Subject: Compact six-axis arm for our machine-tending cells

We supply handling modules to machine builders, who fit them inside their own machines. We need a compact six-axis industrial arm, floor mounted and driven from a separate cabinet with 200 V three-phase outputs. We expect to take 1,500 a year. It is a mid-priced product: cost counts, but a stopped machine costs our customers more.

Reach is 710 mm from the first axis to the wrist centre, payload 7 kg. Each arm comes with a removable tray for four round parts, 62 mm across and 49 mm high. Our racks take trays of 420 x 280 mm. The tray must carry 55 N at its middle, and cells run two shifts.

The first three axes must reach 270 degrees/s, the next two 420 and the tool axis 680. The first axis needs 300 degrees of travel in all, and the forearm must roll 240 degrees each way. Repeatability is 0.05 mm either way.

The arm goes in through an opening 240 mm wide, facing forward and with the tray off. Two people lift it, so 60 kg with the tray is the limit. Existing floor plates have four M10 threads on a 160 mm square, and two 6 mm dowels 184 mm apart, 66 mm ahead of the first axis. The tool face follows ISO 9409-1-31.5-4-M5. Protection is IP40, indoors.

No cable or hose may hang outside the arm. At the forearm we need ten signal lines of 1 A, three switched air circuits with two outlets each, and one unswitched air line.

When power fails, the arm must hold its load and still know its position afterwards. If the first axis runs into its end of travel at full speed, the main structure must survive, and whatever gives way must be cheap to renew.

## Design

**What the tray does to the joints**

The tray decides more than the payload figure does. It is 420 mm long and starts 95 mm ahead of the wrist centre, so its middle is 305 mm out. The tray, its hanger and its adapter weigh 1.4 kg; with 55 N on top that makes the full 7 kg, or 68.7 N. The bending joint of the wrist (J5) then holds 68.7 × 0.305 = 21 N m. The forearm's roll (J4) sees the same when the tray is swung aside.

I split the reach into a 30 mm offset at the base, a 340 mm lower arm, and a forearm of 340 mm that lies 20 mm above the elbow axis: 30 + 340 + √(340² + 20²) = 710.6 mm.

For the gears I compare planetary with strain wave. One arcminute of play at 710 mm is 0.2 mm, four times the repeatability asked for. Strain wave gears have practically no play, so all six joints get them, at 50 to 100 to 1.

**Forks, and an opening 240 mm wide**

An arm hung on the side of its shoulder is simpler to cast. But one bearing then takes the whole tilting moment, and the cables must pass through the gear. I put the lower arm, elbow and wrist each between two cheeks. The gear and a crossed roller bearing sit on the left. A ball bearing on a hollow pivot sits on the right, and the harness passes through that pivot. The gears at these joints need no hole.

The opening's width then decides the motors. At the shoulder joint (J2) the motor starts 37 mm left of centre. A stock 400 W servo, 120 mm long, would run to 83 mm on the right, through the far bearing and the cheek. A frameless motor with its brake and encoder takes 75 mm and stops at 38 mm. The shoulder comes out 214 mm wide.

At the elbow (J3) the gear's housing ends 71 mm left of centre. A stock motor in line would reach 191 mm, where 120 is allowed. So the stock servo lies across the lower arm and drives through a 5 mm pitch belt, 1 to 1. Its peak of 3.82 N m on a pitch radius of 17.5 mm pulls 218 N, which asks for the high-power belt grade. J5 has a belt too, because the tool axis drive fills the wrist. J1 and J4 have hollow gears and hollow motors, since the cables run along those axes.

**Each axis against its drive**

Rated torque is the lower of the gear's rating and motor torque × ratio × 0.7.

- J1 carries no weight. Its peak is 6.7 × 80 × 0.7 = 375 N m. With about 13.5 kg m² stretched out, rotor included (an estimate), that gives 28 rad/s².
- J2: the payload at 985 mm gives 68 N m, and the links add about 70 by estimated masses. That is 138 against 137 rated and 333 peak.
- J3: 68.7 × 0.645 = 44 N m, plus about 20 for the links: 64 against 63 rated and 137 peak.
- J4: 21 N m against 25.
- J5: 21 N m against 24.
- J6: the load hangs within 34 mm of the axis, so under 3 N m against 7.

J2 and J3 therefore sit on their continuous ratings when the tray is at full stretch. Those are the gears' ratings, and they are for running. To stand still there, the motors give at most 138 / 100 = 1.4 of their 2.4 N m, and 64 / 80 = 0.8 of 1.27. Larger gears would widen the arm, so running there without a break stays open: the buyer has to say how long a cycle stays stretched, and if its mean torque is too high, the gears must grow. Every motor has a spring-applied brake. At J5 it holds 0.48 × 80 = 38 N m.

**Hollow links at 1,500 a year**

The links must be hollow, with bearing seats at both ends. Milling from solid wastes most of the block, and pressure die casting does not suit the enclosed hollows. I choose gravity die castings in A356, T6, with sand cores, then milled and painted. Walls run from 13 mm in the base and shoulder through 8 in the lower arm to 4 in the forearm. Strength does not set the lower arm's. J2's peak of 333 N m on the lower arm, 116 mm deep at its slim part, puts 3 kN into the front and rear walls. Even 60 mm of wall width carries that at 6 MPa, a tenth of what A356-T6 bears in fatigue.

The seven covers are open shells, so they are pressure die cast in A380 with 2.5 mm walls. One forearm cover serves both sides. Hubs, pivots and the J2 and J6 gear cases are turned steel, the J5 gear case is turned aluminium, and the solid motor shafts are 42CrMo4 with ground seats. Flat plates are laser cut.

The crossed roller rings at J2, J5 and J6 must be clamped without play. A shim beside each ring is picked so that the pair stands 0.02 mm over its pocket.

The tray is drawn from 2.5 mm aluminium and hangs on a 6 mm steel angle. Even if the section through its lower bolt holes, 35 mm wide, took the whole 68.7 N × 217 mm, it would see about 71 MPa at rest, against S235's yield of 235. Full acceleration and fatigue have yet to be worked out.

**Cables that turn with the forearm**

The forearm turns 270 degrees each way. A short straight harness would be twisted too hard, so ahead of J4 the wires lie in three turns of 20 mm radius, 560 mm from tie to tie. That is 270 / 0.56 = 482 degrees a metre. The hoses lie outside them in three turns of 27 mm, 670 mm long: 403 degrees a metre, where they bear 500. Wires and hoses have separate ties, so neither squeezes the other.

The valves sit under a plate on top of the forearm. Only two hoses then climb the arm, one to feed the valves and one for the unswitched line. A 75-pole socket at the rear takes all that comes from the cabinet. The encoders count turns on a backup cell, which sits on a small board behind a hatch in the base.

**A stop that bends**

At 356 degrees/s (6.21 rad/s) the stretched arm and its rotor hold ½ × 13.5 × 6.21² = 260 J. A rigid stop that gave 2 mm would see 130 kN. I use a pin of soft S355 instead, standing in a pocket that follows the path of the shoulder's lug. Its stem tapers from 19 to 13 mm, so the bend spreads along it. It first yields at about 345 MPa × 673 mm³ / 65 mm = 3.6 kN. The motor's own peak is 375 / 0.113 = 3.3 kN, but with an assumed efficiency of 0.7. Above 0.75 even a slow touch bends the pin, so the drive's torque near the stop has to be limited. In a crash I expect 24 to 32 mm of stroke and a peak of 9 to 12 kN, depending on the bar's yield. J2, J3 and J5 land on renewable rubber.

**Building and opening it**

The shoulder, with the J1 gear in it, is lowered on the base and bolted from below; the J1 motor follows from the same side. The lower arm goes between the cheeks, with its gear from the left, its motor from the right, and the pivot last. Elbow, nose, forearm and wrist follow. The tool axis drive is a cartridge, built and wired on the bench, that goes in from the front. Panels, harness, covers and tray come last. Both belts lie open under left-hand covers, and no cable passes through them.

**Check against the brief**

- Reach: met, 710.6 mm.
- Payload 7 kg with 55 N on the tray: the holding torque is within the ratings at J4, J5 and J6. Missed by a hair at J2 and J3 for running without a break at full stretch. The gears' life over two shifts and the tilting load on the roller bearings have to be worked out. Heating, and the tray's sag, since its hanger ends 105 mm short of its middle, are to be tested.
- Four parts on the tray: they fit, but only rest there. J1's 28 rad/s² at 1 m is almost 3 g, far more than friction holds, so the tray needs nests, which the model lacks.
- Speeds: 303 degrees/s at the slowest of the first three, then 475, 475 and 760. Motors run at up to 6,330 rpm. J2's needs 5,100, but greased gears of its size usually stop at 4,800, so J2 must be capped at 285: still over the 270 asked. Full-load cycles are to be tested.
- Travel: met, 340 degrees at J1 and 270 each way at J4.
- Repeatability: to be tested.
- Width: met, 214 mm facing forward. Mass: met, 50.4 kg with the tray.
- Floor plate, tool face, rack size, 200 V supply, signal and air lines, no outside cables: met.
- IP40: to be tested. The gaps at the moving joints end at sealed gears, sealed bearings or lip seals. The 4 mm hole in the forearm's rear face, for setting J4 to zero, lies √(29² + 44²) = 52.7 mm from the roll axis, and the elbow's top edge only 52 mm: left open, it would let the probe in at some roll angles. So a plastic plug closes it. At 4.1 mm across it is 0.1 mm over the hole and leaves no gap. It is pushed in from inside the forearm once J4 is set, before the covers go on.
- Holding and position after a power cut: brakes and backed-up encoders are provided; to be tested.
- Crash at J1: missed as drawn. With the arm drawn in, the gear may pass its momentary peak, so it needs inspection afterwards. A gear is not cheap to renew, so the pin must push less hard. It then bends further for the same 260 J, so its stem and pocket have to be worked out again to keep it from ducking under the lug, and a slow touch may bend it. The shoulder's lug and the pin's seat need a sum for the peak force, and the crash is then to be tested.
- Cost: not costed. Stoppages: belts, end rubbers and backup cell are renewed without taking joints apart; repair times are to be measured.

Two more weak spots remain. At J4 the hoses may flex as tightly as on a 15 mm radius, where 20 is usual, so they need a wider coil or a hose made for 15 mm, and then a life test. The end rubbers take about 140 J at J2, 75 J at J3 and 9 J at J5 before metal meets metal. At full speed, stretched and loaded, each of these joints can bring more, so thicker rubbers or a lower speed near the ends of travel must be worked out, and hard landings then tested.

**Open points**

The model that follows does not yet have the softer J1 stop or the tray's nests, which hold up its release.

design.py (build123d, millimetres) builds the pieces and their assembly, and ends with product, the parts list, where each made piece names the folder of its shop programs. Its other words: bodies: what moves as one, the first standing still; joins: how the copies of a body hold; joints: a tree, each at 0 in the pose drawn; couples: gears, screws, belts and cables; order: each copy with the way it comes from, and how far; show: about six seconds of the product at work; stands: false if it is held, hung or bolted down; mounted: what a wall, door or bench holds; yearly: how many are made in a year; spec: the ratings, loads, sizes and flows of such a product; drives: what moves each axis; tools: tool points with their payload; harnesses: wires and cables with their ends, holds and runs, cut to length. Part 1 of 5:

FILE: design.py
"""Six-axis industrial arm, 710 mm reach and 7 kg payload, carrying a tray with four workpieces."""
import math
from collections import defaultdict, namedtuple
from contextlib import contextmanager
from functools import cache

from build123d import *


# ---------------------------------------------------------------- axes
J2_X, J2_Z, ARM, RISE, FOREARM, FLANGE = 30, 395, 340, 20, 340, 80
POSE = {"J1": 0, "J2": 27, "J3": 64, "J4": 0, "J5": -1, "J6": 0}
RANGE = {"J1": (-170, 170), "J2": (-100, 135), "J3": (-120, 153), "J4": (-270, 270), "J5": (-120, 120), "J6": (-360, 360)}
SPEED = {"J1": 356, "J2": 303, "J3": 378, "J4": 475, "J5": 475, "J6": 760}
RATIO = {"J1": 80, "J2": 100, "J3": 80, "J4": 50, "J5": 80, "J6": 50}  # of the reducers
# A wave generator's turns against its motor's link, for one turn of the joint. At J2 and J4 that link holds the flexspline, which adds a turn;
# J4 alone drives by its circular spline, which runs the same way as the wave generator.
INPUT_TURNS = {j: -ratio for j, ratio in RATIO.items()} | {"J2": -RATIO["J2"] - 1, "J4": RATIO["J4"] + 1}
PAYLOAD = 7

# ---------------------------------------------------------------- skins
# A row: station along the link, its two edges in side view, half its width, corner radius.
BOX_ROWS = [(-182, -18, 187, 66, 10), (-108, -18, 195, 67, 10), (-85, -18, 196, 72, 10), (-45, -18, 196, 83, 10)]
SHOULDER_ROWS = [(194, -102, 102, 102, 102), (225, -101, 101, 101, 100), (270, -94, 97, 101, 82), (320, -70, 95, 103, 54),
                 (360, -51, 102, 106, 26), (J2_Z, -45, 105, 107, 21)]
ARM_ROWS = [(0, -68, 68, 60, 9), (25, -75, 63, 60, 9), (50, -84, 48, 60, 11), (75, -89, 35, 60, 14), (102, -91, 29, 61, 19),
            (135, -91, 27, 73, 28), (170, -89, 27, 92, 32), (220, -84, 34, 95, 30), (290, -69, 56, 95, 24), (ARM, -63, 63, 94, 22)]
ELBOW_ROWS = [(0, -61, 67, 54, 12), (55, -56, 69, 54, 16), (107, -48, 71, 54, 21), (150, -42, 72, 54, 23), (202, -34, 72, 54, 24)]
FOREARM_ROWS = [(-146, -53, 53, 55, 23), (-105, -53, 53, 60, 17), (-50, -52, 52, 60, 14), (0, -51, 51, 60, 13)]
WRIST_ROW = (0, -48, 48, 31, 5)
CROWN = 5  # degrees by which a flank has turned where its corner begins
STOCK, DRAFT, JOINT_GAP, LEAD = 1, 1.5, 1, 0.5
EDGE_BREAK = 0.3  # on the cut edges that a hand meets
BASE_WALL, SHOULDER_WALL, ARM_WALL, ELBOW_WALL, FOREARM_WALL, COVER_WALL = 13, 13, 8, 5, 4, 2.5

# ---------------------------------------------------------------- gears
# A sealed reducer stands on its output face: output (diameter, bolt circle, count, thread), body (diameter, start),
# flange (diameter, start, thickness), its bolts (circle, count, thread), length of the housing, input shaft (diameter, bore).
Gear = namedtuple("Gear", "out_d out_pcd out_n out_m body_d step flange_d seat flange_t pcd n m length shaft_d bore")
GEARS = {"J1": Gear(97, 72, 12, 5, 115, 4, 147, 14, 11, 132, 12, 5, 57.5, 44, 36),
         "J3": Gear(76, 57, 12, 4, 86, 5, 108, 48, 8, 98, 12, 4, 56, 30, 0),
         "J4": Gear(62, 46, 8, 4, 74, 4, 95, 11, 8, 84, 12, 3, 44.5, 26, 21)}
G1, G3, G4 = GEARS.values()
HOLLOW_INPUT = {"J1": (46, 41, 3, -8), "J4": (34, 27.5, 3, 50.5)}  # diameter, bolt circle, thread, place of the end face
BOLT_RINGS, BOLT_RING_T, J3_HEAD_SINK = {"J1": (84, 60), "J3": (67, 48), "J4": (54.6, 37.4)}, 2, 3.5  # steel under the output bolts: outside, bore
# A strain wave gear set stands on the boss of its flexspline: circular spline (diameter, width, bolt circle, count, thread),
# pitch diameter, length, boss (diameter, thickness, bore, bolt circle, count, thread), the wave generator's hub (diameter, start, end, bore).
Set = namedtuple("Set", "d width pcd n m pitch_d length boss_d boss_t boss_bore boss_pcd boss_n boss_m hub")
SETS = {"J2": Set(110, 14, 100, 12, 5, 81.3, 42, 52, 4, 26, 40, 8, 8, (31, 17.5, 35.5, 14)),
        "J5": Set(70, 6, 62, 12, 3, 50.8, 14, 32, 2, 20, 26, 12, 3, (18, 4.5, 9.5, 12)),
        "J6": Set(50, 6, 44, 6, 3, 35.6, 23.5, 24.5, 2.5, 11, 17, range(0, 360, 60), 4, (14, 13.5, 23, 6))}
S2, S5, S6 = SETS.values()
# The crossed roller bearing beside each gear set: bore, outside, width, and where it starts on the joint's axis.
Roller = namedtuple("Roller", "bore d width start")
ROLLERS = {"J2": Roller(100, 116, 8, 65.5), "J5": Roller(70, 81, 5, 31.5), "J6": Roller(25, 41, 8, 61)}
# A hub joins flexspline, roller bearing and link: its seat on the link, its floor, spigot (diameter, length), the bore round the flexspline,
# bolts (circle, count or angles, thread, seat of the heads, length).
Hub = namedtuple("Hub", "seat floor spigot_d spigot_l bore pcd n m heads length")
HUBS = {"J2": Hub(47, 53.5, 56, 8, 86, 72, 12, 5, 51, 14),
        "J5": Hub(27, 30, 34, 3.5, 53, 61, [s * (90 + 22.5 * k) for s in (-1, 1) for k in range(-2, 3)], 3, 34, 14)}
# A gear case holds the circular spline, and clamps the roller bearing in the cheek: diameter, flange, bolts (circle, count, thread).
Case = namedtuple("Case", "d t pcd n m")
CASES = {"J2": Case(136, 11, 126, 12, 5), "J5": Case(93, 7, 87, 8, 3)}
SHOULDERS, COLLAR = 4, {"J2": 1.5, "J5": 1}  # by how much a shoulder overlaps a roller bearing's ring, on the diameter; thickness of a hub's collar
LID_D, LID_T, LID_SCREWS, J5_CASE_ROOF, J5_CUP_D = 114, 3, [30, 120, 210, 300], 3, 22
END_M, END_WASHER, BOSS_RING_T, BOSS_RING_R = 5, (18, 5.5, 2), 4, 1
# Beside each ring of a roller bearing lies a shim, picked in steps of 0.01 to suit the measured ring and pocket. Ring and shim
# are wider than the pocket by the nip, so the retainer's screws clamp the ring before the retainer reaches its own seat.
SHIM_T, NIP, SHIM_W = 0.3, 0.02, {"J2": 4, "J5": 3, "J6": 4}  # the width: on the diameter
SHIM_ROOM = SHIM_T - NIP
# A shim under the tail bearing of the J5 input shaft is picked likewise, and sets that shaft's end play.
J5_INPUT_SHIM, J5_END_PLAY = (S5.boss_bore, S5.boss_bore - 3), 0.05  # outside and bore

# ---------------------------------------------------------------- grease chambers of the gear sets
# Each is closed by a lip seal at its input and at its output, O-rings on the pilots, and anaerobic flange sealant on the bolted faces
# of hubs, gear cases, circular splines, flexspline bosses and the lid; thread locker seals the tapped holes. Plugged ports refill it.
Seal = namedtuple("Seal", "bore d width")
INPUT_SEALS = {"J2": Seal(17, 26, 7), "J5": Seal(10, 14, 3), "J6": Seal(8, 12, 3)}
OUTPUT_SEALS = {"J2": Seal(105, 112, 3), "J5": Seal(73, 78, 2.5), "J6": Seal(40, 47, 4)}
SEAL_GAP, SEAL_BOSS_D = 0.5, {"J2": 136, "J5": 83}  # from a seal to its bearing; the boss on the cheek that holds an output seal
SQUEEZE, GROOVE_W, CASE_O_RING = 0.25, 1.4, (117, 1)  # an O-ring's squeeze and the width of its groove, in cords; bore and cord under the J2 gear case
GREASE_PORTS = {"J2": (28, [90, 270], 6, 8), "J5": (40, [90, 270], 4, 4)}  # inlet and vent: circle, angles, thread, length of the plugs
SEALING_RING = {4: (8, 4.2, 1), 6: (10, 6.2, 1)}

# ---------------------------------------------------------------- motors and belts
Servo = namedtuple("Servo", "side length pilot pcd m flange_t")
J3_SERVO = Servo(60, 120, 50, 70, 4, 6)
# A belt stage of 1 to 1: pitch, width, teeth of the belt and of a pulley, the pulley's rim, shaft, the motor plate's thickness and screws, y of the belt.
Stage = namedtuple("Stage", "pitch width teeth pulley rim shaft_d plate_t m y")
STAGES = {"J3": Stage(5, 9, 88, 22, 1.5, 14, 4, 4, 78), "J5": Stage(3, 6, 88, 25, 1.2, 8, 4, 3, 52.3)}
TOOTH = {5: (0.57, 1.2, 3, 2.2), 3: (0.38, 0.8, 2, 1.3)}  # HTD 5M, 3M: land under the pitch line, back, groove width and depth
KEYS = {14: (5, 12, 3, 4), 8: (2, 6, 1.2, 3)}  # DIN 6885 A by shaft: side, length, depth in the shaft, thread of a pulley's set screws
# A built-in motor stands on the seat of its brake. Its housing: diameter, length, floor, screws (circle, angles, thread),
# mouth (diameter, depth), slot for the leads (radius, angle, width); then the bearing in the floor and the one at the drive end.
Stator = namedtuple("Stator", "d gap_d stack head hub_d")
Brake = namedtuple("Brake", "d length pcd m bore")
Encoder = namedtuple("Encoder", "d pcd bore socket")
Kit = namedtuple("Kit", "stator brake encoder d length floor pcd angles m mouth leads bearing nose")
KITS = {
    "J1": Kit(Stator(85, 63, 23, 5.5, 51), Brake(82, 20, 74, 3, 51), Encoder(76, 70, 50, 135), 112, 50.5, 5.5, 104, 4, 4, None, (43, 180, 7), None, None),
    "J2": Kit(Stator(85, 63, 23, 5.5, 51), Brake(71, 19, 62, 4, 12), Encoder(32, 26, 6, 90), 97, 46, 8, 91, range(0, 360, 60), 3, None, (39, 90, 7),
              "6902", "6803"),
    "J4": Kit(Stator(70, 50, 10, 5, 40), Brake(66, 14, 59, 2.5, 38), Encoder(60, 54, 37, 235), 86, 45, 4.5, 80, [60, 120, 240, 300], 3, (74, 17),
              (35.5, 270, 5), None, None),
    "J5": Kit(Stator(38, 24, 24, 3.5, 17), Brake(35, 26, 28, 2.5, 7), Encoder(32, 26, 6, 290), 50, 45, 6, 44, 4, 3, (39, 4), (19.5, 340, 4.5), "688", "6900"),
    "J6": Kit(Stator(38, 24, 12, 3.5, 17), Brake(35, 18, 28, 2.5, 7), Encoder(32, 26, 6, 65), 50, 37.5, 6, 44, 6, 3, (39, 8.5), (19.5, 66, 4.5), "688", "688"),
}
BEARINGS = {"688": (8, 16, 5), "699": (9, 20, 6), "6800": (10, 19, 5), "6803": (17, 26, 5), "6900": (10, 22, 6), "6902": (15, 28, 7)}  # all with contact seals
BRAKE_PILOT, ENCODER_PILOT, ENCODER_L, HUB_WALL, WINDING_GAP, ROTOR_FLANGE, ROTOR_PILOT = 1.5, 1, 10, 2.5, 2, 3, 2
J6_FLATS, J6_SPLINE_BOSS, J6_HEAD_SINK, J6_TIE_ANGLE, J6_EARTH_ANGLE, J5_NOSE_D, J5_NOSE_L = 44, 2, 3.2, 120, 300, 28, 10
FLAT = 0.5  # depth of the flat on a driving shaft
# A shaft circlip to DIN 471: thickness, groove (diameter, width), width opposite the gap, lugs (height, width), their gap, plier holes.
Circlip = namedtuple("Circlip", "t groove_d groove_w back lug lug_w gap hole")
J2_CIRCLIP, J2_CIRCLIP_ROOM = Circlip(1, 14.3, 1.1, 2.2, 3.6, 3.4, 3.3, 1.7), 2  # 15 x 1, and what it adds to the rear bearing's seat

# ---------------------------------------------------------------- far side of the forked joints
# A hollow pivot: bearing (bore, outside, width), body, flange (diameter, thickness), bolts (circle, count, thread), bore.
Pivot = namedtuple("Pivot", "bearing body_d flange_d flange_t pcd n m bore")
PIVOTS = {"J2": Pivot((80, 100, 10), 100, 123, 5, 113, 6, 4, 70), "J3": Pivot((60, 78, 10), 80, 99, 5, 90, 6, 4, 53),
          "J5": Pivot((50, 62, 6), 64, 78, 3, 71, 4, 3, 44)}
ZERO_D, ZERO_ANGLE, JACK_ANGLES, LINER_T = 4, 20, [110, 290], 1.5
# A liner's ring barb: height, length, lead-in (depth, length); its recess in the pivot is wider than the bore, and longer than the barb, by the room.
BARB_H, BARB_L, BARB_LEAD, BARB_ROOM = 0.3, 2.5, (0.6, 2), (1, 0.2)
SLIP, EASY, BOND, PRESS, ROTOR_PRESS = 0.03, 0.08, 0.05, 0.02, 0.008  # taken off, or added to, a shaft's diameter

# ---------------------------------------------------------------- end stops of the forked joints
# Beyond either limit the link lands broadside on rubber in the floor of its fork, well away from the bearings, and renewed from outside.
# Peak torque presses the rubber with under 3 MPa; before metal meets metal, it takes about 140 J at J2, 75 J at J3 and 9 J at J5.
# A screwed buffer: length, width, height, screws (span, thread, seat of the heads), depth of the metal under it, seat (x, z, lean from upright).
Buffer = namedtuple("Buffer", "length width height span m heads bed seat")
BUFFERS = {"J2": Buffer(90, 25, 16, 50, 4, 2, 12, (-75.5, 267, -9)), "J3": Buffer(70, 20, 14, 40, 4, 2, 12, (-77, 195, -31)),
           "J5": Buffer(54, 12, 12, 43, 3, 3, 5.5, None)}
# In front, the floor's edge itself is a white nosing, bonded flush into a rebate: length, radius of its ends, x of its back,
# z of its foot and of its top, seat (x, z, lean from upright), height over the seat.
Nosing = namedtuple("Nosing", "length radius back foot top seat height")
NOSINGS = {"J2": Nosing(120, 30, 62, 258, 285, (73, 268, 42), 30), "J3": Nosing(90, 10, 5, 168, 205, (15, 182.5, 54.5), 10)}
BUFFER_SCREW_L, BUFFER_R, BULGE, J5_BUFFER_AT, J5_OVERRUN = 8, 3, 2, 10.5, 0.5  # J5: along the fork's flare; degrees from the limit to the buffer

# ---------------------------------------------------------------- base
FOOT, FOOT_R, FOOT_T, BOLT_SQUARE, BOLT_HOLE = 200, 20, 14, 160, 12
FOOT_BLEND = [(16, 4), (0, 15)]  # the ends of the cove between foot and barrel: out from the barrel, up from the foot
DOWEL_X, DOWEL_SPAN, DOWEL_D = 66, 184, 6
SEAM_Z, BASE_R_LOW, BASE_R_TOP = 197.5, 96, 102
J1_OUT_Z, DECK_Z, DECK_RIM, J1_ZERO, J1_ZERO_D = 176.5, 166.5, 3, (-78, 25), 6
BOTTOM_D, BOTTOM_TAIL, BOTTOM_W, BOTTOM_RECESS, BOTTOM_T, BOTTOM_LEDGE = 186, 130, 120, 7, 4, 11
BOTTOM_SCREWS = [(x, s * y) for x, y in ((76, 43), (0, 87), (-122, 44)) for s in (-1, 1)]
BOX_END, PANEL_Z, PANEL, PANEL_WINDOW = -177, 94, (126, 178, 6), (100, 146)
BOX_ROOM, BOX_ROOM_Z = (116, 168), 97
PANEL_SCREWS = [(y, z) for y in (-56, 56) for z in (-80, 0, 80)]
MAIN_SOCKET, MAIN_SOCKET_AT, MAIN_SOCKET_HOLES, MAIN_SOCKET_CUT = (43, 93, 29), (24, -24), (32, 83), (35, 66)
LINES_SOCKET_AT, AIR_INLETS_AT, EARTH_AT, SOCKET_M, SOCKET_BACK = (24, 58), [(-24, -56), (-24, -28)], (-12, 36), 12, 12
INNER_EARTH_AT, PANEL_BRACKET_AT = (-24, 6), (-2.5, -72)
HATCH_X, HATCH_Y, HATCH_Z, HATCH, HATCH_WINDOW, HATCH_HOLES = -137, 68, 98, (72, 164, 2), (48, 132), (60, 150)
BOARD, BOARD_HOLES, BOARD_HOLE, STANDOFF, STANDOFF_D = (40, 116, 1.6), (32, 108), 3.2, 8, 4.2
BOARD_SOCKET_X, BOARD_SOCKET_YS, CELL_X, CELL_PLUS_Y = -10, range(36, -37, -12), 9, 22
CELL_PEGS, CELL_PEG_D = [(6, -2.75), (-6, -49.23)], 2.64  # of a Keystone 2460 AA holder
STOP_R, STOP_HEAD_D, STOP_BUFFER, LUG_R, LUG_W, LUG_TOP = 113, 12, (20, 12), 118, 17, 226
# The J1 stop is a pin of ductile steel that stands deep in a fan-shaped pocket. Its sleeve cushions a slow touch; in a crash the lug bends
# its tapered stem along the pocket, and it is renewed. The stem: diameter at its root and top, length, cone at its root
STOP_STEM, STOP_SEAT, STOP_SCREW = (19, 13, 62, 3), (22, 40), (8, 20)  # the seat and the screw under it: diameter, length
STOP_POCKET_W, STOP_SWING, STOP_WALL, STOP_FLOOR, STOP_RIM, STOP_FILLER_T = 24, 18, 9, 8, 4, 5  # the swing: degrees each way
STOP_WAY_D = 26  # past the bottom plate's ledge, for the tools that reach the screw
STOP_ROOT_Z = SEAM_Z - STOP_STEM[2]
STOP_FOOT_Z = STOP_ROOT_Z - STOP_SEAT[1]

# ---------------------------------------------------------------- shoulder and lower arm
DRUM_D, FORK_HALF, SADDLE_Z, SADDLE_X, SADDLE_R, SADDLE_FILLET = 130, 63.5, 289, 15, 270, 24
SADDLE_WALL, CHEEK_DECK, DRUM_HALF, DRUM_WEB = 7, 72, 61, 10
SADDLE_HOLES, SADDLE_M = 60, 4  # two threads in the floor, for a user's stop
SADDLE_FLARE = (-56, 310, 70, 17)  # of the cheeks' rear edges, which clears the arm on its buffer: x, z, height, angle
PAD, PAD_HOLES, SHOULDER_PAD_AT, ELBOW_PAD_AT = (46, 22), 25, (-12, 103, 236), (42, 70)
ARM_FORK_HALF, ARM_DECK, J3_OUT_Y, J3_MOTOR_X, CROTCH_R, CROTCH_FILLET = 55.5, 63, 15, -31, 45, 10
J3_PLATE_SCREWS = [(x, z) for x in (-36, 36) for z in (-21, -2)]
ARM_RIB_Z, ARM_RIB_Y, CROTCH_WALL = 108, -24, 4

# ---------------------------------------------------------------- elbow, forearm and wrist
ELBOW_HALF, ELBOW_BACK, NOSE_START, NOSE_END = 54, -51, 107, 197
ELBOW_WEB, NOSE_BOLT, NOSE_LUG, NOSE_DOWEL, NOSE_WEB, J4_OUT_X, J4_ZERO = 8, 38.5, 12, (31.5, 44), 9, 201, (-29, -44)
NOSE_WAY_D, NOSE_CAP_L, NOSE_CAP_PRESS = 9, 6, 0.2  # the ways to the nose's bolts, and the flush caps that close them
ZERO_PLUG_L, ZERO_PLUG_GRIP, ZERO_PLUG_PRESS = 8, 3, 0.1  # closes the forearm's zero hole from inside, and stands out by the grip
PAD_SCREW, PAD_SCREW_SINK = (4, 5), 0.5  # closes each through thread of the elbow's pad until a user's screw takes its place
NOSE_SLOT_L = 4.6  # for the nose's second dowel, toward the first
FOREARM_START = NOSE_END + JOINT_GAP - FOREARM
WRIST_HALF, FORK_ROOT, FORK_FLARE = 29, -58, (24, 28)
FOREARM_DECK, FOREARM_WEB, J5_MOTOR_Z, CAP_D = 35, 8, -20, 55
J5_PLATE_SCREWS = [(-28, -17), (-28, 17), (14, 30)]
USER_X, USER_Z, USER_PLATE, USER_WINDOW, USER_HOLES = -105, 50.5, (60, 70, 2), (42, 54), (50, 62)
VALVES, VALVES_Y, USER_SOCKET_AT, AIR_OUTLET_AT = (38, 31, 22), -10.5, (10.5, 16), (-10.5, 16)
OUTLET_X, OUTLET_PITCH, OUTLET_D, VALVE_SCREWS, VALVE_INLET = 6, 10, 8, (-15.5, 15.5), (15, 17)
WRIST_COLLAR, WRIST_LOBE, WRIST_LOBE_SCREWS = 52.5, (42, 40, 22, 14), (11, 35)
# Tool flange to ISO 9409-1-31.5-4-M5
SPIGOT_D, SPIGOT_L, RECESS_D, RECESS_L, TOOL_PCD, TOOL_M, TOOL_THREAD, PIN_D, FLANGE_D = 40, 5, 20, 5, 31.5, 5, 6, 5, 53
RING_D, RING_PCD, RING_M, RING_T, J6_SEAT_X, FLANGE_BACK, PLUG_M, PLUG_SINK = 65, 59, 2.5, 3, 59, 71, 6, (11, 4.5)
RING_SCREWS = [a + half for half in (0, 180) for a in (-11, 45, 68, 79.5, 91, 114, 137)]
RING_HOLES, RING_HOLE_D, RUN_OUT_D = [a + half for half in (0, 180) for a in (56.5, 125.5)], 2.5, 2.9
J6_BARREL_D, J6_NECK_D, J6_STEP_D, J6_DISC_T = 52, 47, 37, 1.5
J6_DOWEL, J6_DOWELS = (2.5, 8), (18, [90, 270])  # diameter and length; circle and angles of the holes in the flexspline's boss
J6_DOWEL_LAND, J6_DOWEL_PRESS, J6_DOWEL_WAY = 0.8, 0.015, 2.8  # of the dowel's diamond head; on its shank; its hole in the clamp disc

# ---------------------------------------------------------------- cable guides
SLEEVES = {"J1": (34, 30, 150, 18), "J4": (20, 17.5, 107, 18)}  # outside, bore, length under the flange, length with the tongue
SLEEVE_FLANGES = {"J1": (62, 53, 3), "J4": (37, 30, [0, 180])}  # diameter, bolt circle, screws
SLEEVE_FLANGE_T, SLEEVE_DRAFT, TONGUE, J4_TONGUE_W = 3, 0.55, 2.5, 9
SLEEVE_ROOT_R, SLEEVE_MOUTH_R = 1, 3  # inside and outside of the corner between the J1 sleeve's tube and flange
EARTH_SEAT_D = 26
BRACKET_T, BRACKET_W, BRACKET_NECK, BRACKET_BAR, BRACKET_FOOT, BRACKET_HOLES = 1.5, 20, 8, 6, 13, 12
BRACKET_H, BASE_BRACKET_H, BRACKET_OFFSET, TIE_MOUNT = 16, 95, 8, (9, 7.4, 5)

# ---------------------------------------------------------------- tray
TRAY, TRAY_T, TRAY_R, TRAY_SLOPE, TRAY_X, TRAY_TOP = (420, 280, 28), 2.5, 20, 14, 95, 0
ADAPTER_D, ADAPTER_T, HANGER_T, HANGER_L, HANGER_PILOT = 46, 5, 6, 115, 12
HANGER_SLOT_L = 5.6  # toward the pilot, so that the flange's dowel only clocks the hanger
TRAY_SCREWS = [(x, y) for x in (130, 190) for y in (-14, 14)]
WORKPIECE = [(62, 35), (44, 49)]
WORKPIECES_AT = [(105 + 66 * k, 45 if k % 2 else -60) for k in range(4)]

# ---------------------------------------------------------------- screws: pitch, clearance hole, head diameter, key
THREAD = {2: (0.4, 2.4, 3.8, 1.5), 2.5: (0.45, 2.9, 4.5, 2), 3: (0.5, 3.4, 5.5, 2.5), 4: (0.7, 4.5, 7, 3), 5: (0.8, 5.5, 8.5, 4),
          6: (1, 6.6, 10, 5), 8: (1.25, 9, 13, 6)}
WASHER = {3: (7, 3.2, 0.5), 4: (9, 4.3, 0.8), 5: (10, 5.3, 1)}
LOCK_WASHER = {3: (6, 3.2, 0.5), 4: (8, 4.3, 0.5), 5: (10, 5.3, 0.6)}
COVER_M, COVER_THREAD, COVER_GAP = 3, 5.5, 0.7


# ================================================================ places on a link
def facing(normal, x_dir=(1, 0, 0)):
    """Places whose z points out of a face with this normal."""
    return lambda x, y, z: Plane((x, y, z), x_dir, normal).location


top, under, left, right = facing((0, 0, 1)), facing((0, 0, -1)), facing((0, 1, 0)), facing((0, -1, 0))
front, rear = facing((1, 0, 0), (0, 1, 0)), facing((-1, 0, 0), (0, -1, 0))
FLIP = Rot(180, 0, 0)


def up(z):
    return Pos(0, 0, z)


def ring(centre, pcd, count):
    """A bolt circle that straddles the centre lines; count may be a list of angles."""
    angles = [(k + 0.5) * 360 / count for k in range(count)] if isinstance(count, int) else count
    return [centre * Rot(0, 0, a) * Pos(pcd / 2, 0, 0) for a in angles]


def corners(centre, span):
    return [centre * Pos(i * span[0] / 2, j * span[1] / 2) for i, j in ((1, 1), (-1, 1), (-1, -1), (1, -1))]


def pitch_radius(stage):
    return stage.pulley * stage.pitch / math.tau


def centres(stage):
    """The distance between the pulleys at which the belt is taut."""
    return (stage.teeth - stage.pulley) * stage.pitch / 2


def stack_start(kit):
    return kit.floor + WINDING_GAP + kit.stator.head


J3_MOTOR_Z = ARM - math.sqrt(centres(STAGES["J3"]) ** 2 - J3_MOTOR_X ** 2)
J5_MOTOR_X = -math.sqrt(centres(STAGES["J5"]) ** 2 - J5_MOTOR_Z ** 2)
J2_WEB_Y, J3_WEB_Y, J4_WEB_X = HUBS["J2"].seat - DRUM_WEB, J3_OUT_Y - ELBOW_WEB, J4_OUT_X - G4.seat - G4.flange_t - NOSE_WEB
J6_FOOT_X = ROLLERS["J6"].start - J6_DISC_T
J6_MOTOR_X = J6_FOOT_X - S6.length
# A forked joint: the y of the cheeks' decks, of their inner faces and of the link's faces; the link's own turn with the joint at zero.
FORKS = {"J2": (CHEEK_DECK, FORK_HALF, DRUM_HALF, 0), "J3": (ARM_DECK, ARM_FORK_HALF, ELBOW_HALF, -90),
         "J5": (FOREARM_DECK, WRIST_HALF + JOINT_GAP, WRIST_HALF, 0)}
PANEL_SEAT, HATCH_SEAT, USER_SEAT = rear(BOX_END, 0, PANEL_Z), left(HATCH_X, HATCH_Y, HATCH_Z), top(USER_X, 0, USER_Z)
# Cable brackets: the foot lies toward -y of each place, and the bar runs along its x.
BRACKETS = {"base": PANEL_SEAT * under(*PANEL_BRACKET_AT, 0), "shoulder": right(J2_X + 7, -CHEEK_DECK, 316) * Rot(0, 0, 90),
            "arm low": right(-22, ARM_RIB_Y, ARM_RIB_Z) * Rot(0, 0, -90), "arm high": right(-17, -ARM_DECK, 262) * Rot(0, 0, -90),
            "elbow": right(8, J3_WEB_Y, 15), "forearm": right(-54, -FOREARM_DECK, 16) * Rot(0, 0, 180)}
# Each link's earth screw, and the panel's. Its seat is masked from the paint, and the wire leaves along x
EARTH_SEATS = {"base": under(-73, -12, DECK_Z - 6) * Rot(0, 0, 100), "base panel": PANEL_SEAT * under(*INNER_EARTH_AT, 0) * Rot(0, 0, -90),
               "shoulder": right(5, -CHEEK_DECK - 4, 316) * Rot(0, 0, -90), "arm": right(-59, ARM_RIB_Y, ARM_RIB_Z) * Rot(0, 0, -90),
               "elbow": right(0, J3_WEB_Y, -11) * Rot(0, 0, 150), "forearm": right(-52, -FOREARM_DECK, -14) * Rot(0, 0, 180)}
# The O-rings that a turned piece carries: the bore that each seals in, its cord, and its place on the piece's axis
O_RINGS = {"J2 hub": [(ROLLERS["J2"].bore, 1.5, 63), (ROLLERS["J2"].bore, 1.5, 57), (HUBS["J2"].spigot_d, 1.5, 43)],
           "J5 hub": [(ROLLERS["J5"].bore, 1, 29.5), (HUBS["J5"].spigot_d, 1, 25.3)],
           "J6 gear case": [(J6_NECK_D, 1, 65.5)], "J6 shield": [(KITS["J6"].mouth[0], 1.5, 32)]}


def bracket_screws(seat):
    return [seat * Pos(s * BRACKET_HOLES / 2, -BRACKET_OFFSET) for s in (-1, 1)]


# A cover: its link, its seam, and its screws (place on the seam, direction of the notch, length, depth of a lower seam).
Cover = namedtuple("Cover", "link seam screws")
ARM_SEAM_TILT, FLAP_DROP, SHOULDER_COVER_LOW = 5, 22, 225
OPEN_NOTCH, OPEN_NOTCH_DRAFT = ("Right shoulder cover", -90), 3  # it opens through the cover's lower wall, where the die's halves shut on its sides
COVERS = {
    "Left shoulder cover": Cover("shoulder", left(J2_X, CHEEK_DECK + CASES["J2"].t, J2_Z), [
        (62, 0, 0, 16, 0), (0, -62, -90, 16, 0), (-62, 0, 180, 16, 0)]),
    "Right shoulder cover": Cover("shoulder", right(0, -80, 0), [
        (30, 462, 90, 12, 0), (96, 388, -5, 12, 0), (-37, 388, 180, 12, 0), (66, 306, -10, 12, 0), (-46, 314, 180, 12, 0),
        (26, 237, -90, 20, 0), (73, 237, 0, 12, FLAP_DROP), (74, 260, 0, 12, FLAP_DROP)]),
    "Left arm cover": Cover("arm", left(0, J3_OUT_Y + G3.length, 0), [
        (G3.pcd / 2, -ARM, 0, 16, 0), (-G3.pcd / 2, -ARM, 180, 16, 0), (39, -270, 15, 16, 0), (-63, -270, 190, 12, 0),
        (17, -207, 5, 16, 0), (-73, -207, 185, 12, 0)]),
    "Right arm cover": Cover("arm", right(0, -43, 0) * Rot(ARM_SEAM_TILT, 0, 0), [
        (54, 350, 10, 10, 0), (-54, 350, 170, 10, 0), (41, 272, -15, 16, 0), (-64, 272, 170, 16, 0), (19, 200, -5, 20, 0),
        (-77, 200, 175, 20, 0), (15, 136, 0, 10, 0), (18, 96, 10, 8, 0), (-79, 96, 180, 8, 0)]),
    "Elbow cover": Cover("elbow", rear(ELBOW_BACK, 0, 3), [
        (0, 30, 90, 8, 0), (0, -30, -90, 8, 0)]),
    "Forearm cover": Cover("forearm", right(0, -FOREARM_DECK - CASES["J5"].t, 0), [
        (-134, 41, 90, 10, 0), (-134, -41, -90, 10, 0), (-26, 44, 90, 10, 0), (-26, -44, -90, 10, 0), (CASES["J5"].pcd / 2, 0, 0, 10, 0)]),
}


# ================================================================ sculpted bodies
def upright(s, u, y):
    return Vector(u, y, s)


def level(s, u, y):
    return Vector(s, y, u)


def section(row, lie, crown=CROWN):
    """Four crowned flanks joined by four corner arcs."""
    s, low, high, half, r = row
    a, mid, deep = math.radians(crown), (low + high) / 2, (high - low) / 2
    p = math.tan(a / 2)
    cu = (deep - r - p * (half - r)) / (1 - p * p)
    cy = half - r - p * cu
    corner = [(cu + r * math.cos(t), cy + r * math.sin(t)) for t in (a, math.pi / 4, math.pi / 2 - a)]
    side = [*corner, (0, half), *[(-u, y) for u, y in corner[::-1]], (-deep, 0)]
    points = [lie(s, mid + k * u, k * y) for k in (1, -1) for u, y in side]
    return Wire([Edge.make_three_point_arc(points[i], points[i + 1], points[(i + 2) % 16]) for i in range(0, 16, 2)])


def row_at(rows, s, barrels=()):
    """The row at station s, on curves that pass through the given rows without overshooting."""
    rates = [[(v - u) / (b[0] - a[0]) for u, v in zip(a, b)] for a, b in zip(rows, rows[1:])]
    slopes = [rates[0], *([2 * p * q / (p + q) if p * q > 0 else 0 for p, q in zip(a, b)] for a, b in zip(rates, rates[1:])), rates[-1]]
    for end in barrels:
        slopes[end] = [1, 0, 0, 0, 0]
    k = max([0] + [i for i, row in enumerate(rows[:-1]) if row[0] <= s])
    h = rows[k + 1][0] - rows[k][0]
    t = (s - rows[k][0]) / h
    return [(1 + 2 * t) * (1 - t) ** 2 * a + t * (1 - t) ** 2 * h * p + t * t * (3 - 2 * t) * b + t * t * (t - 1) * h * q
            for a, b, p, q in zip(rows[k], rows[k + 1], slopes[k], slopes[k + 1])]


def body(rows, lie, wall=0, barrels=(), crown=CROWN, step=25):
    """A loft through the rows, a wall inside them; the ends named in barrels (0, -1) close in a half turn of their section."""
    count = round((rows[-1][0] - rows[0][0]) / step)
    even = [row_at(rows, rows[0][0] + (rows[-1][0] - rows[0][0]) * i / count, barrels) for i in range(count + 1)]
    inset = []
    for i, (s, low, high, half, r) in enumerate(even):
        a, b = (even[i - 1], even[i + 1]) if 0 < i < count else (even[i], [s + 1, *even[i][1:]])
        w = [wall * math.hypot(1, (b[k] - a[k]) / (b[0] - a[0])) for k in (1, 2, 3)]
        inset.append((s, low + w[0], high - w[1], half - w[2], r - max(w)))
    solid = Solid.make_loft([section(row, lie, crown) for row in inset])
    for end in barrels:
        s, low, high = inset[end][:3]
        centre, across, onward = lie(s, (low + high) / 2, 0), lie(0, 1, 0), lie(1 if end else -1, 0, 0)
        half = Face(section(inset[end], lie, crown)).split(Plane(centre, z_dir=across))
        solid = solid.fuse(Solid.revolve(half, 180, Axis(centre, across.cross(onward))))
    return solid


@cache
def skin(link, wall=0):
    rows, lie, barrels, step = {"shoulder": (SHOULDER_ROWS, upright, [-1], 20), "arm": (ARM_ROWS, upright, [0, -1], 19),
                                "elbow": (ELBOW_ROWS, level, [0], 28), "forearm": (FOREARM_ROWS, level, [-1], 28)}[link]
    return body(rows, lie, wall, barrels, step=step)


# ================================================================ plain solids and outlines
def rod(place, d, z0, z1, draft=0):
    """A cylinder on a place, from z0 to z1; with draft it narrows toward z1."""
    if draft:
        return place * up(z0) * Solid.make_cone(d / 2, d / 2 - (z1 - z0) * math.tan(math.radians(draft)), z1 - z0)
    return place * up(z0) * Solid.make_cylinder(d / 2, z1 - z0)


def block(x, y, z):
    (x0, x1), (y0, y1), (z0, z1) = sorted(x), sorted(y), sorted(z)
    return Pos(x0, y0, z0) * Solid.make_box(x1 - x0, y1 - y0, z1 - z0)


def outline(points, radius=0):
    face = Face(Wire.make_polygon(points))
    face = face if face.normal_at().Z > 0 else Face(Wire.make_polygon(points[::-1]))
    return face.fillet_2d(radius, face.vertices()) if radius else face


def rounded(w, h, radius, x=0, y=0):
    return outline([(x + i * w / 2, y + j * h / 2) for i, j in ((1, 1), (-1, 1), (-1, -1), (1, -1))], radius)


def oval(length, width, x=0):
    a, r = (length - width) / 2, width / 2
    return Pos(x, 0) * Face(Wire([Edge.make_line((-a, -r), (a, -r)), Edge.make_three_point_arc((a, -r), (a + r, 0), (a, r)),
                                  Edge.make_line((a, r), (-a, r)), Edge.make_three_point_arc((-a, r), (-a - r, 0), (-a, -r))]))


def disc(d, x=0, y=0):
    return Pos(x, y) * Face(Wire.make_circle(d / 2))


def grown(face, by):
    return Face(face.outer_wire().offset_2d(by)) if by else face


def prism(place, face, z0, z1):
    return place * up(z0) * Solid.extrude(face, (0, 0, z1 - z0))


def flared(place, face, z0, z1, draft):
    """An outline drawn up from z0 to z1 on a place, widening by its draft."""
    wide = grown(face, (z1 - z0) * math.tan(math.radians(draft)))
    return place * Solid.make_loft([up(z0) * face.outer_wire(), up(z1) * wide.outer_wire()], ruled=True)


def beyond_stock(place, half, turn=0):
    """All that lies over the stock of a face along the die's pull: a shallow roof, its ridge on the parting."""
    slope, far = math.tan(math.radians(DRAFT)), 300
    ridge = STOCK + half * slope
    roof = outline([(-far, ridge - far * slope), (0, ridge), (far, ridge - far * slope), (far, far), (-far, far)])
    return prism(place * Rot(0, 0, turn) * front(0, 0, 0), roof, -far, far)


# ================================================================ machined features
# Each is noted in MACHINING, from which the programs take their sizes.
MACHINING, CUTTERS = [], []
Cut = namedtuple("Cut", "kind name places d depth more")


def remove(*solids):
    add(list(solids), mode=Mode.SUBTRACT)


@contextmanager
def machining():
    """The features within are cut from the part together, as the block ends."""
    CUTTERS.clear()
    yield
    remove(*CUTTERS)


def spun(points):
    return Solid.revolve(Face(Wire.make_polygon([(r, 0, z) for r, z in points])), 360, Axis.Z)


def face_off(name, place, area=None, over=6):
    """Mills away all that stands over a place, within an outline if there is one."""
    MACHINING.append(Cut("face", name, [place], 0, 0, {"area": area, "over": over}))
    CUTTERS.append(prism(place, area or rounded(500, 500, 0), 0, over))


def lead_in(name, place, d, depth, ledge=False):
    MACHINING.append(Cut("lead-in", name, [place], d, depth, {"ledge": ledge}))
    CUTTERS.append(place * spun([(0, -2 * LEAD), (d / 2 - LEAD, -2 * LEAD), (d / 2 + 2 * LEAD, LEAD), (0, LEAD)]))


def bore(name, place, d, depth=0, fit=False, over=4, in_line=False, lead=True, ledge=False):
    """A flat-bottomed bore; one that fits has a lead-in, and one in line is finished through the bore that faces it.
    With ledge, it opens in the floor of a bore that is only a little wider."""
    MACHINING.append(Cut("bore", name, [place], d, depth, {"fit": fit, "over": over, "in_line": in_line}))
    CUTTERS.append(rod(place, d, -depth, over))
    if fit and lead:
        lead_in(name, place, d, depth, ledge)


def point(d):
    return d / 2 * math.tan(math.radians(20))


def drill(name, places, d, depth, kind="drill", over=1, flat=False):
    """Drilled ("drill"), reamed ("ream") or flat-bottomed ("sink") holes; with flat, a flat-bottomed drill goes before the reamer."""
    MACHINING.append(Cut(kind, name, places, d, depth, {"over": over, "flat": flat}))
    pilot = d - 0.2
    floor = {"drill": [(0, -depth - point(d))], "sink": [(0, -depth)],
             "ream": [(0, -depth - 1 - point(pilot) * (not flat)), (pilot / 2, -depth - 1), (pilot / 2, -depth)]}[kind]
    hole = spun([*floor, (d / 2, -depth), (d / 2, over), (0, over)])
    CUTTERS.extend(p * hole for p in places)


def tap(name, places, m, depth, through=False):
    pitch = THREAD[m][0]
    depth += 2 * pitch * through
    core, drilled = m - pitch, depth + 2 * pitch
    MACHINING.append(Cut("tap", name, places, m, depth, {"drilled": drilled, "over": 1}))
    hole = spun([(0, -drilled - point(core)), (core / 2, -drilled), (core / 2, -depth), (m / 2, -depth), (m / 2, 1), (0, 1)])
    CUTTERS.extend(p * hole for p in places)


def slot(name, place, length, width, depth):
    """One pass of an end mill along the x of a place."""
    MACHINING.append(Cut("slot", name, [place * Pos(s * (length - width) / 2, 0) for s in (1, -1)], width, depth, {}))
    CUTTERS.append(prism(place, oval(length, width), -depth, 1))


def stepped(start, steps, edge, side):
    """The (radius, z) line of diameters that each run to their z, with the standing edges broken. Side: 1 outside, -1 inside."""
    line = []
    for k, (d, end) in enumerate(steps):
        for z, other, way in ((steps[k - 1][1] if k else start, k - 1, 1), (end, k + 1, -1)):
            drop = side * (d - steps[other][0]) / 2 if 0 <= other < len(steps) else 2 * edge
            c = min(edge, drop / 2)
            line += [(d / 2 - side * c, z), (d / 2, z + way * c)][::way] if c > 0.1 else [(d / 2, z)]
    return line


def lathe_work(outer, inner):
    start, floor = outer[0][1], (inner[0] if inner else outer[-1])[1]
    return spun(outer + inner[::-1] + [(0, floor), (0, start)] * (floor > start))


def turn(start, outside, inside=(), edge=0.5, inner_edge=None, floor=None, lead=None):
    """With a floor, the bore is blind and begins there. A lead (depth, length) tapers the start of the outside."""
    outer = stepped(start, outside, edge, 1)
    if lead:
        outer[:2] = [(outside[0][0] / 2 - lead[0], start), (outside[0][0] / 2, start + lead[1])]
    inner = stepped(start, inside, inner_edge or edge, -1) if inside else []
    if floor:
        inner[:2] = [(inside[0][0] / 2, floor)]
    MACHINING.append(Cut("turn", "", [], 0, 0, {"outer": outer, "inner": inner}))
    add(lathe_work(outer, inner))


def band(outside, inside, z0, z1):
    return spun([(inside / 2, z0), (outside / 2, z0), (outside / 2, z1), (inside / 2, z1)])


def groove(name, d, depth, z0, z1):
    MACHINING.append(Cut("groove", name, [], d, depth, {"from": z0, "to": z1}))
    remove(band(d + 1, d - 2 * depth, z0, z1))


def o_ring_grooves(piece):
    for d, cord, z in O_RINGS[piece]:
        depth, half = (1 - SQUEEZE) * cord, GROOVE_W * cord / 2
        groove("O-ring grooves", d, depth, z - half, z + half)


def corner_radius(d, z, radius):
    """Rounds the edge at which a turned diameter begins."""
    MACHINING.append(Cut("radius", "", [], d, radius, {"at": z}))
    corner = rounded(2 * radius, 2 * radius, 0, d / 2, z) - disc(2 * radius, d / 2 - radius, z + radius)
    remove(Solid.revolve(right(0, 0, 0) * corner.face(), 360, Axis.Z))


# ================================================================ covers
def cover_areas(name):
    """What a cover takes of its link's skin: (outline on the seam, depth of that seam); None is all of it."""
    low = SHOULDER_COVER_LOW
    return {"Left shoulder cover": lambda: [(disc(224, 0, -38), 0)],
            "Right shoulder cover": lambda: [(outline([(14, low), (140, low), (140, 500), (-110, 500), (-110, 300), (-16, 300), (14, 262)], 12), 0),
                                             (rounded(90, 44, 9, 91, low + 24), FLAP_DROP)],
            "Left arm cover": lambda: [(disc(290, J3_MOTOR_X, -285), 0)],
            "Right arm cover": lambda: [(rounded(300, 360, 15, 0, 266), 0)]}.get(name, lambda: [(None, 0)])()

def cover_zone(name, inset, lift, draft):
    seam = COVERS[name].seam
    zones = [flared(seam, grown(area, -inset), lift - drop, 50, draft) if area else prism(seam, rounded(600, 600, 0), lift, 50)
             for area, drop in cover_areas(name)]
    return zones[0].fuse(*zones[1:]) if zones[1:] else zones[0]


def cast_opening(name):
    return cover_zone(name, 2 * STOCK, STOCK, DRAFT)


def cover_screws(name):
    return [COVERS[name].seam * Pos(x, y, -drop) * Rot(0, 0, angle) for x, y, angle, _, drop in COVERS[name].screws]


def screw_posts(name, depth=12):
    """Posts in the casting under a cover's screws, each tied to the wall beside it."""
    return [prism(p, oval(24, 10, 7), -depth, 60) for p in cover_screws(name)]


def cover_seat(name, place=Location(), tapped=slice(None)):
    for area, drop in cover_areas(name):
        face_off("cover seam", place * COVERS[name].seam * up(-drop), area, 30 if area else 4)
    if screws := cover_screws(name)[tapped]:
        tap("cover screws", [place * p for p in screws], COVER_M, COVER_THREAD + 1.5)


@cache
def cover_bodies(name):
    """In the frame of the seam: the skin, the zone that the cover takes, the room inside it, and the notches for its screws."""
    link, seam, screws = COVERS[name]
    bosses, notches = [], []
    for place, (_, _, angle, length, _) in zip(cover_screws(name), screws):
        seat, draft = length - COVER_THREAD, OPEN_NOTCH_DRAFT if (name, angle) == OPEN_NOTCH else 1
        bosses.append(flared(place, oval(30, 9, 10.5), -1, 45, 0.75))
        notches.append(flared(place, oval(30, 6.2, 11.9), seat, 48, draft).fuse(rod(place, THREAD[COVER_M][1], -1, seat + 1, -0.6)))
    zone, room = cover_zone(name, COVER_GAP, 0, 0.75), skin(link, COVER_WALL)
    if link == "forearm":  # an end wall toward the J4 seam
        end = rear(FOREARM_START, seam.position.Y, 0)
        zone = zone.cut(prism(end * Rot(0, -1, 0), rounded(700, 700, 0), 0, 200))
        bosses.append(prism(end * Rot(0, 2, 0), rounded(300, 300, 0), -FOREARM_WALL - 0.5, 20))
    home = seam.inverse()
    return home * skin(link), home * zone, home * room.cut(*bosses), [home * n for n in notches]


def cover(name):
    outer, zone, room, notches = cover_bodies(name)
    with BuildPart() as shell:
        add(outer)
        add(zone, mode=Mode.INTERSECT)
        remove(room)
        remove(*notches)
    return shell.part


def make_left_shoulder_cover():
    return cover("Left shoulder cover")


def make_right_shoulder_cover():
    return cover("Right shoulder cover")


def make_left_arm_cover():
    return cover("Left arm cover")


def make_right_arm_cover():
    return cover("Right arm cover")


def make_elbow_cover():
    return cover("Elbow cover")


def make_forearm_cover():
    return cover("Forearm cover")


# ================================================================ seats that the joints share
def output_seat(gear, mouth, depth, web, hole):
    """The pilot for a reducer's output, the hole in its middle and the bolt holes through the web behind it."""
    bore("output pilot", mouth, gear.out_d + SLIP, depth, fit=True)
    if hole:
        bore("centre hole", mouth * up(-depth), hole, web + 2)
    drill("output bolts", ring(mouth * up(-depth), gear.out_pcd, gear.out_n), THREAD[gear.out_m][1], web + 1.5)


def flange_seat(gear, deck, thickness, over):
    """The seat of a reducer that passes through a cheek."""
    bore("reducer pocket", deck, gear.flange_d + 2, over=over)
    bore("reducer bore", deck, gear.body_d + SLIP, thickness + 0.5, fit=True)
    tap("reducer bolts", ring(deck, gear.pcd, gear.n), gear.m, thickness, through=True)


def seal_face(joint):
    """The y at which a cheek's output seal, and the boss round it, begin."""
    return ROLLERS[joint].start - SEAL_GAP - OUTPUT_SEALS[joint].width


def seal_boss(joint, axis):
    return rod(axis, SEAL_BOSS_D[joint], seal_face(joint), FORKS[joint][1] + 1)


def roller_seat(joint, deck, over):
    """The roller bearing stands on its shim in the cheek and a little out of it, where it pilots the gear case; the output seal lies under it."""
    case, roller, (y, inner, _, _) = CASES[joint], ROLLERS[joint], FORKS[joint]
    lip, through = roller.start - SHIM_ROOM, seal_face(joint) if SEAL_BOSS_D[joint] > case.pcd else inner
    sunk = (1 - SQUEEZE) * CASE_O_RING[1] * (joint == "J2")
    bore("gear case pocket", deck, case.d + 1, over=over)
    if sunk:
        bore("O-ring recess", deck, CASE_O_RING[0] + 2 * CASE_O_RING[1], sunk, over=1)
    bore("roller bearing seat", deck * up(-sunk), roller.d + SLIP, y - sunk - lip, fit=True)
    bore("seal seat", deck * up(lip - y), OUTPUT_SEALS[joint].d, lip - seal_face(joint) + 0.5, fit=True, over=1, ledge=True)
    tap("gear case bolts", ring(deck, case.pcd, case.n), case.m, y - through, through=True)


def hub_seat(joint, web):
    """The hub's pilot is bored from the far side, in one holding with the seat of the far bearing."""
    hub, half, face = HUBS[joint], FORKS[joint][2], seal_face(joint) - JOINT_GAP
    if face < half:
        bore("room for the seal", left(0, half, 0), SEAL_BOSS_D[joint] + 2 * JOINT_GAP, half - face)
    bore("hub seat", left(0, face, 0), ROLLERS[joint].bore + 0.1, face - hub.seat, fit=joint == "J2")
    tap("hub bolts", ring(left(0, hub.seat, 0), hub.pcd, hub.n), hub.m, hub.length - hub.heads + hub.seat + 2 * THREAD[hub.m][0])
    bore("hub pilot", right(0, web, 0), hub.spigot_d, hub.seat - web + 1.5, fit=True, lead=False)
    lead_in("hub pilot", left(0, hub.seat, 0), hub.spigot_d, hub.seat - web)


def zero_hole(joint, place, turned=0):
    """With the joint at zero, a setting pin goes through pivot and cheek into the link."""
    return ring(place, PIVOTS[joint].pcd, [ZERO_ANGLE + turned])


def pivot_seat(joint, deck, over):
    p, thickness = PIVOTS[joint], FORKS[joint][0] - FORKS[joint][1]
    bore("pivot pocket", deck, p.flange_d + 3, over=over)
    bore("pivot bore", deck, p.body_d, thickness + 0.5, fit=True, in_line=True)
    tap("pivot bolts", ring(deck, p.pcd, p.n), p.m, thickness, through=True)
    drill("zero hole", zero_hole(joint, deck), ZERO_D, thickness + 0.5, "ream")


def leaning(x, z, lean):
    return Pos(x, 0, z) * Rot(0, lean, 0) * Rot(0, 0, 90)


def buffer_seats(joint):
    """On the fork, with x along the joint's axis; the first meets the link beyond its lower limit."""
    if joint == "J5":
        flare = Pos(FORK_ROOT, 0, FORK_FLARE[0]) * Rot(0, -FORK_FLARE[1], 0) * front(0, 0, J5_BUFFER_AT)
        return [flare, FLIP * flare]
    return [leaning(*BUFFERS[joint].seat)]


def buffer_screws(joint, seat):
    return [seat * Pos(s * BUFFERS[joint].span / 2, 0) for s in (-1, 1)]


def buffer_beds(joint, margin, rise):
    """Solid metal under the buffers, which ties the fork's floor to the outer walls."""
    b = BUFFERS[joint]
    return [prism(seat, rounded(b.length + 2 * margin, b.width + 2 * margin, BUFFER_R), -b.bed, rise) for seat in buffer_seats(joint)]


def buffer_recesses(joint):
    """Cast with sloping sides, into which the rubber bulges."""
    b = BUFFERS[joint]
    return [flared(seat, rounded(b.length + 2 * BULGE, b.width + 2 * BULGE, BUFFER_R + BULGE), 0, b.height, 30) for seat in buffer_seats(joint)]


def buffer_threads(joint):
    b = BUFFERS[joint]
    depth = min(BUFFER_SCREW_L - b.heads + 1.2, b.bed)
    tap("stop threads", [p for seat in buffer_seats(joint) for p in buffer_screws(joint, seat)], b.m, depth, through=depth == b.bed)


def nosing_rebate(joint, wall=0, draft=0.5):
    """A trough across the front edge of a fork's floor; with a wall, the metal round it."""
    n = NOSINGS[joint]
    trough = flared(front(n.back - wall, 0, n.foot - wall), rounded(n.length + 2 * wall, 120, n.radius + wall, 0, 60), 0, 90, draft)
    return trough & prism(leaning(*n.seat), rounded(300, 300, 0), -wall, n.height)


def far_seat(joint):
    """The far bearing's outer ring is free to slide in its seat."""
    (_, outside, width), (_, _, half, turned) = PIVOTS[joint].bearing, FORKS[joint]
    face = right(0, -half, 0)
    bore("bearing seat", face, outside + SLIP, width + 0.5, fit=True)
    drill("zero hole", zero_hole(joint, face, turned), ZERO_D, 3, "ream")


def bracket_seat(seat, thickness):
    face_off("bracket seat", seat, rounded(BRACKET_W + 8, BRACKET_FOOT + 11, 8.5, 0, -BRACKET_FOOT / 2), over=4)
    tap("bracket screws", bracket_screws(seat), 3, thickness, through=True)


def earth_seat(link):
    bore("earth seat", EARTH_SEATS[link], EARTH_SEAT_D)
    tap("earth screw", [EARTH_SEATS[link]], 4, 8, through=link not in ("base", "shoulder"))


def pad_holes(place):
    return [place * Pos(s * PAD_HOLES / 2, 0) for s in (-1, 1)]


def pad(place, root):
    """An oval pad for a lifting eye or a user's bracket."""
    return flared(place * FLIP, oval(*PAD), -STOCK, root, 8)


# ================================================================ base
def bottom_outline(inset):
    r, half, tail = BOTTOM_D / 2 - inset, BOTTOM_W / 2 - inset, inset - BOTTOM_TAIL
    x = -math.sqrt(r * r - half * half)
    face = Face(Wire([Edge.make_three_point_arc((x, -half), (r, 0), (x, half)),
                      *Wire.make_polygon([(x, half), (tail, half), (tail, -half), (x, -half)], close=False).edges()]))
    return face.fillet_2d(11, face.vertices())


STOP_SCREW_SEAT = under(-STOP_R, 0, STOP_FOOT_Z - STOP_FLOOR)


def stop_mouth(rim=0):
    """The mouth of the J1 stop's pocket follows the lug's circle, so that the bent pin stays in front of the lug."""
    track = Wire([Edge.make_circle(STOP_R, start_angle=180 - STOP_SWING, end_angle=180 + STOP_SWING)])
    face = Face(track.offset_2d(STOP_POCKET_W / 2 + rim))
    return face if face.normal_at().Z > 0 else -face


def stop_fan(wall=0):
    """Seen from the rear, the room that the pin sweeps as it bends either way; with a wall, the metal round it."""
    low, high = STOP_POCKET_W / 2 + 3 + wall, STOP_R * math.sin(math.radians(STOP_SWING)) + STOP_POCKET_W / 2 + 4 + wall
    side = [(low, STOP_ROOT_Z - wall), (high, SEAM_Z), (high, SEAM_Z + 30)]
    return prism(rear(0, 0, 0), outline(side + [(-y, z) for y, z in side[::-1]], 4 + wall), 0, -BOX_END)


@cache
def base_blank():
    half, lean = FOOT / 2, FOOT / 2 * math.tan(math.radians(1))
    plan = outline([(half, 0), (half - lean, half), (lean - half, half), (-half, 0), (lean - half, -half), (half - lean, -half)])
    plan = plan.fillet_2d(FOOT_R, [v for v in plan.vertices() if abs(v.Y) > 1])
    toe, crest = [(BASE_R_LOW + r, FOOT_T + z) for r, z in FOOT_BLEND]
    sides = Wire.make_polygon([crest, (0, crest[1]), (0, -8), (half * 1.5, -8), (half * 1.5, FOOT_T - 1), toe], close=False)
    foot = Face(Wire([*sides.edges(), Edge.make_tangent_arc(toe, Vector(toe) - (half * 1.5, FOOT_T - 1), crest)]))
    with BuildPart() as blank:
        add(prism(Location(), plan, -8, crest[1] + 2))
        add(Solid.revolve(right(0, 0, 0) * foot, 360, Axis.Z), mode=Mode.INTERSECT)
        add(up(-7) * Solid.make_cone(BASE_R_LOW, BASE_R_TOP, SEAM_Z + 14))
        add(body(BOX_ROWS, level, crown=3).cut(*[flared(side(-BOLT_SQUARE / 2, y, 54), rounded(28, 70, 9), 0, 40, 3)
                                                 for side, y in ((left, 67.5), (right, -67.5))]))
        add(flared(HATCH_SEAT * FLIP, rounded(HATCH[0] + 2, HATCH[1] + 2, 7), -STOCK, 7, 3))
        add(flared(under(0, 0, SEAM_Z + 6), stop_mouth(STOP_RIM - 1), 0, 14, 10))
        remove(beyond_stock(top(0, 0, SEAM_Z), BASE_R_TOP), beyond_stock(under(0, 0, 0), half), beyond_stock(PANEL_SEAT, 66, 90))
    return blank.part


@cache
def base_core():
    deck = DECK_Z - DECK_RIM
    with BuildPart() as core:
        add(rod(Location(), 2 * (BASE_R_LOW - BASE_WALL), 16, deck))
        fillet(core.edges().sort_by(Axis.Z)[-1], 6)
        add(prism(front(0, 0, BOX_ROOM_Z), rounded(*BOX_ROOM, 8), BOX_END + 11, -50))
        remove(rod(Location(), G1.flange_d + 32, deck, SEAM_Z), rod(STOP_SCREW_SEAT, STOP_SEAT[0] + 2 * STOP_WALL, -STOP_SEAT[1] - STOP_FLOOR, STOCK))
        remove(stop_fan(STOP_WALL) & band(2 * (STOP_R + STOP_WALL) + STOP_POCKET_W, G1.flange_d + 30, 0, SEAM_Z))
        remove(rod(EARTH_SEATS["base"], 16, -6, STOCK))
        add([prism(Location(), bottom_outline(BOTTOM_LEDGE), -35, 20), rod(Pos(-STOP_R, 0), STOP_WAY_D, -35, 20)])
        add(prism(PANEL_SEAT, rounded(*PANEL_WINDOW, 10), -20, 30))
        add(prism(HATCH_SEAT, rounded(*HATCH_WINDOW, 6), -20, 25))
        add([rod(Rot(0, 0, 50), BOLT_RINGS["J1"][1] - 4, deck - 5, SEAM_Z), rod(Location(), G1.flange_d, J1_OUT_Z + G1.step, SEAM_Z + 30)])
        add(stop_fan() & prism(Location(), stop_mouth(), 0, SEAM_Z + 2 * STOCK))
        add(prism(up(SEAM_Z), rounded(80, 110, 10, 10 - STOP_R), STOCK, 25))  # the print that carries the pocket's core
    return core.part


def make_base():
    foot, kit, well = under(0, 0, 0), KITS["J1"], J1_OUT_Z + G1.step - 1
    with BuildPart() as base:
        add(base_blank())
        remove(base_core())
        with machining():
            face_off("mounting face", foot)
            face_off("bottom plate recess", under(0, 0, BOTTOM_RECESS), bottom_outline(0), over=8)
            tap("bottom plate screws", [under(x, y, BOTTOM_RECESS) for x, y in BOTTOM_SCREWS], 4, 7, through=True)
            drill("foot bolts", corners(foot, (BOLT_SQUARE, BOLT_SQUARE)), BOLT_HOLE, FOOT_T + 1)
            drill("foot dowels", [under(DOWEL_X, s * DOWEL_SPAN / 2, 0) for s in (-1, 1)], DOWEL_D, FOOT_T + 6, "ream")
            bore("motor pilot", under(0, 0, DECK_Z - DECK_RIM), kit.d, DECK_RIM, fit=True)
            tap("motor screws", ring(under(0, 0, DECK_Z), kit.pcd, kit.angles), kit.m, well + STOCK - DECK_Z, through=True)
            earth_seat("base")
            face_off("top face", top(0, 0, SEAM_Z))
            bore("room for the reducer", top(0, 0, SEAM_Z), G1.flange_d + 3, SEAM_Z - well)
            output_seat(G1, top(0, 0, well), well - J1_OUT_Z, J1_OUT_Z - DECK_Z, BOLT_RINGS["J1"][1] - 2)
            drill("zero hole", [top(*J1_ZERO, SEAM_Z)], J1_ZERO_D, SEAM_Z - DECK_Z + DECK_RIM + 0.5, "ream")
            drill("front washer seats", [top(BOLT_SQUARE / 2, s * BOLT_SQUARE / 2, FOOT_T) for s in (-1, 1)], 21, 0, "sink", over=12)
            for side, s in ((left, 1), (right, -1)):
                face_off("rear washer seat", side(-BOLT_SQUARE / 2, s * (BOLT_SQUARE / 2 - 11), FOOT_T + 7), rounded(46, 14, 4.2, -9), over=32)
            drill("J1 stop", [top(-STOP_R, 0, STOP_ROOT_Z)], STOP_SEAT[0], STOP_SEAT[1] - 1, "ream", flat=True)
            drill("seat of the stop's screw", [STOP_SCREW_SEAT], THREAD[STOP_SCREW[0]][2] + 5, 0, "sink", over=2)
            drill("stop's screw", [STOP_SCREW_SEAT], THREAD[STOP_SCREW[0]][1], STOP_FLOOR + 0.5)
            face_off("panel seat", PANEL_SEAT)
            tap("panel screws", [PANEL_SEAT * Pos(*p) for p in PANEL_SCREWS], 4, 8.5)
            face_off("hatch seat", HATCH_SEAT, rounded(HATCH[0] + 22, HATCH[1] + 30, 11, -9), over=4)
            tap("hatch screws", corners(HATCH_SEAT, HATCH_HOLES), 3, 7)
    return base.part
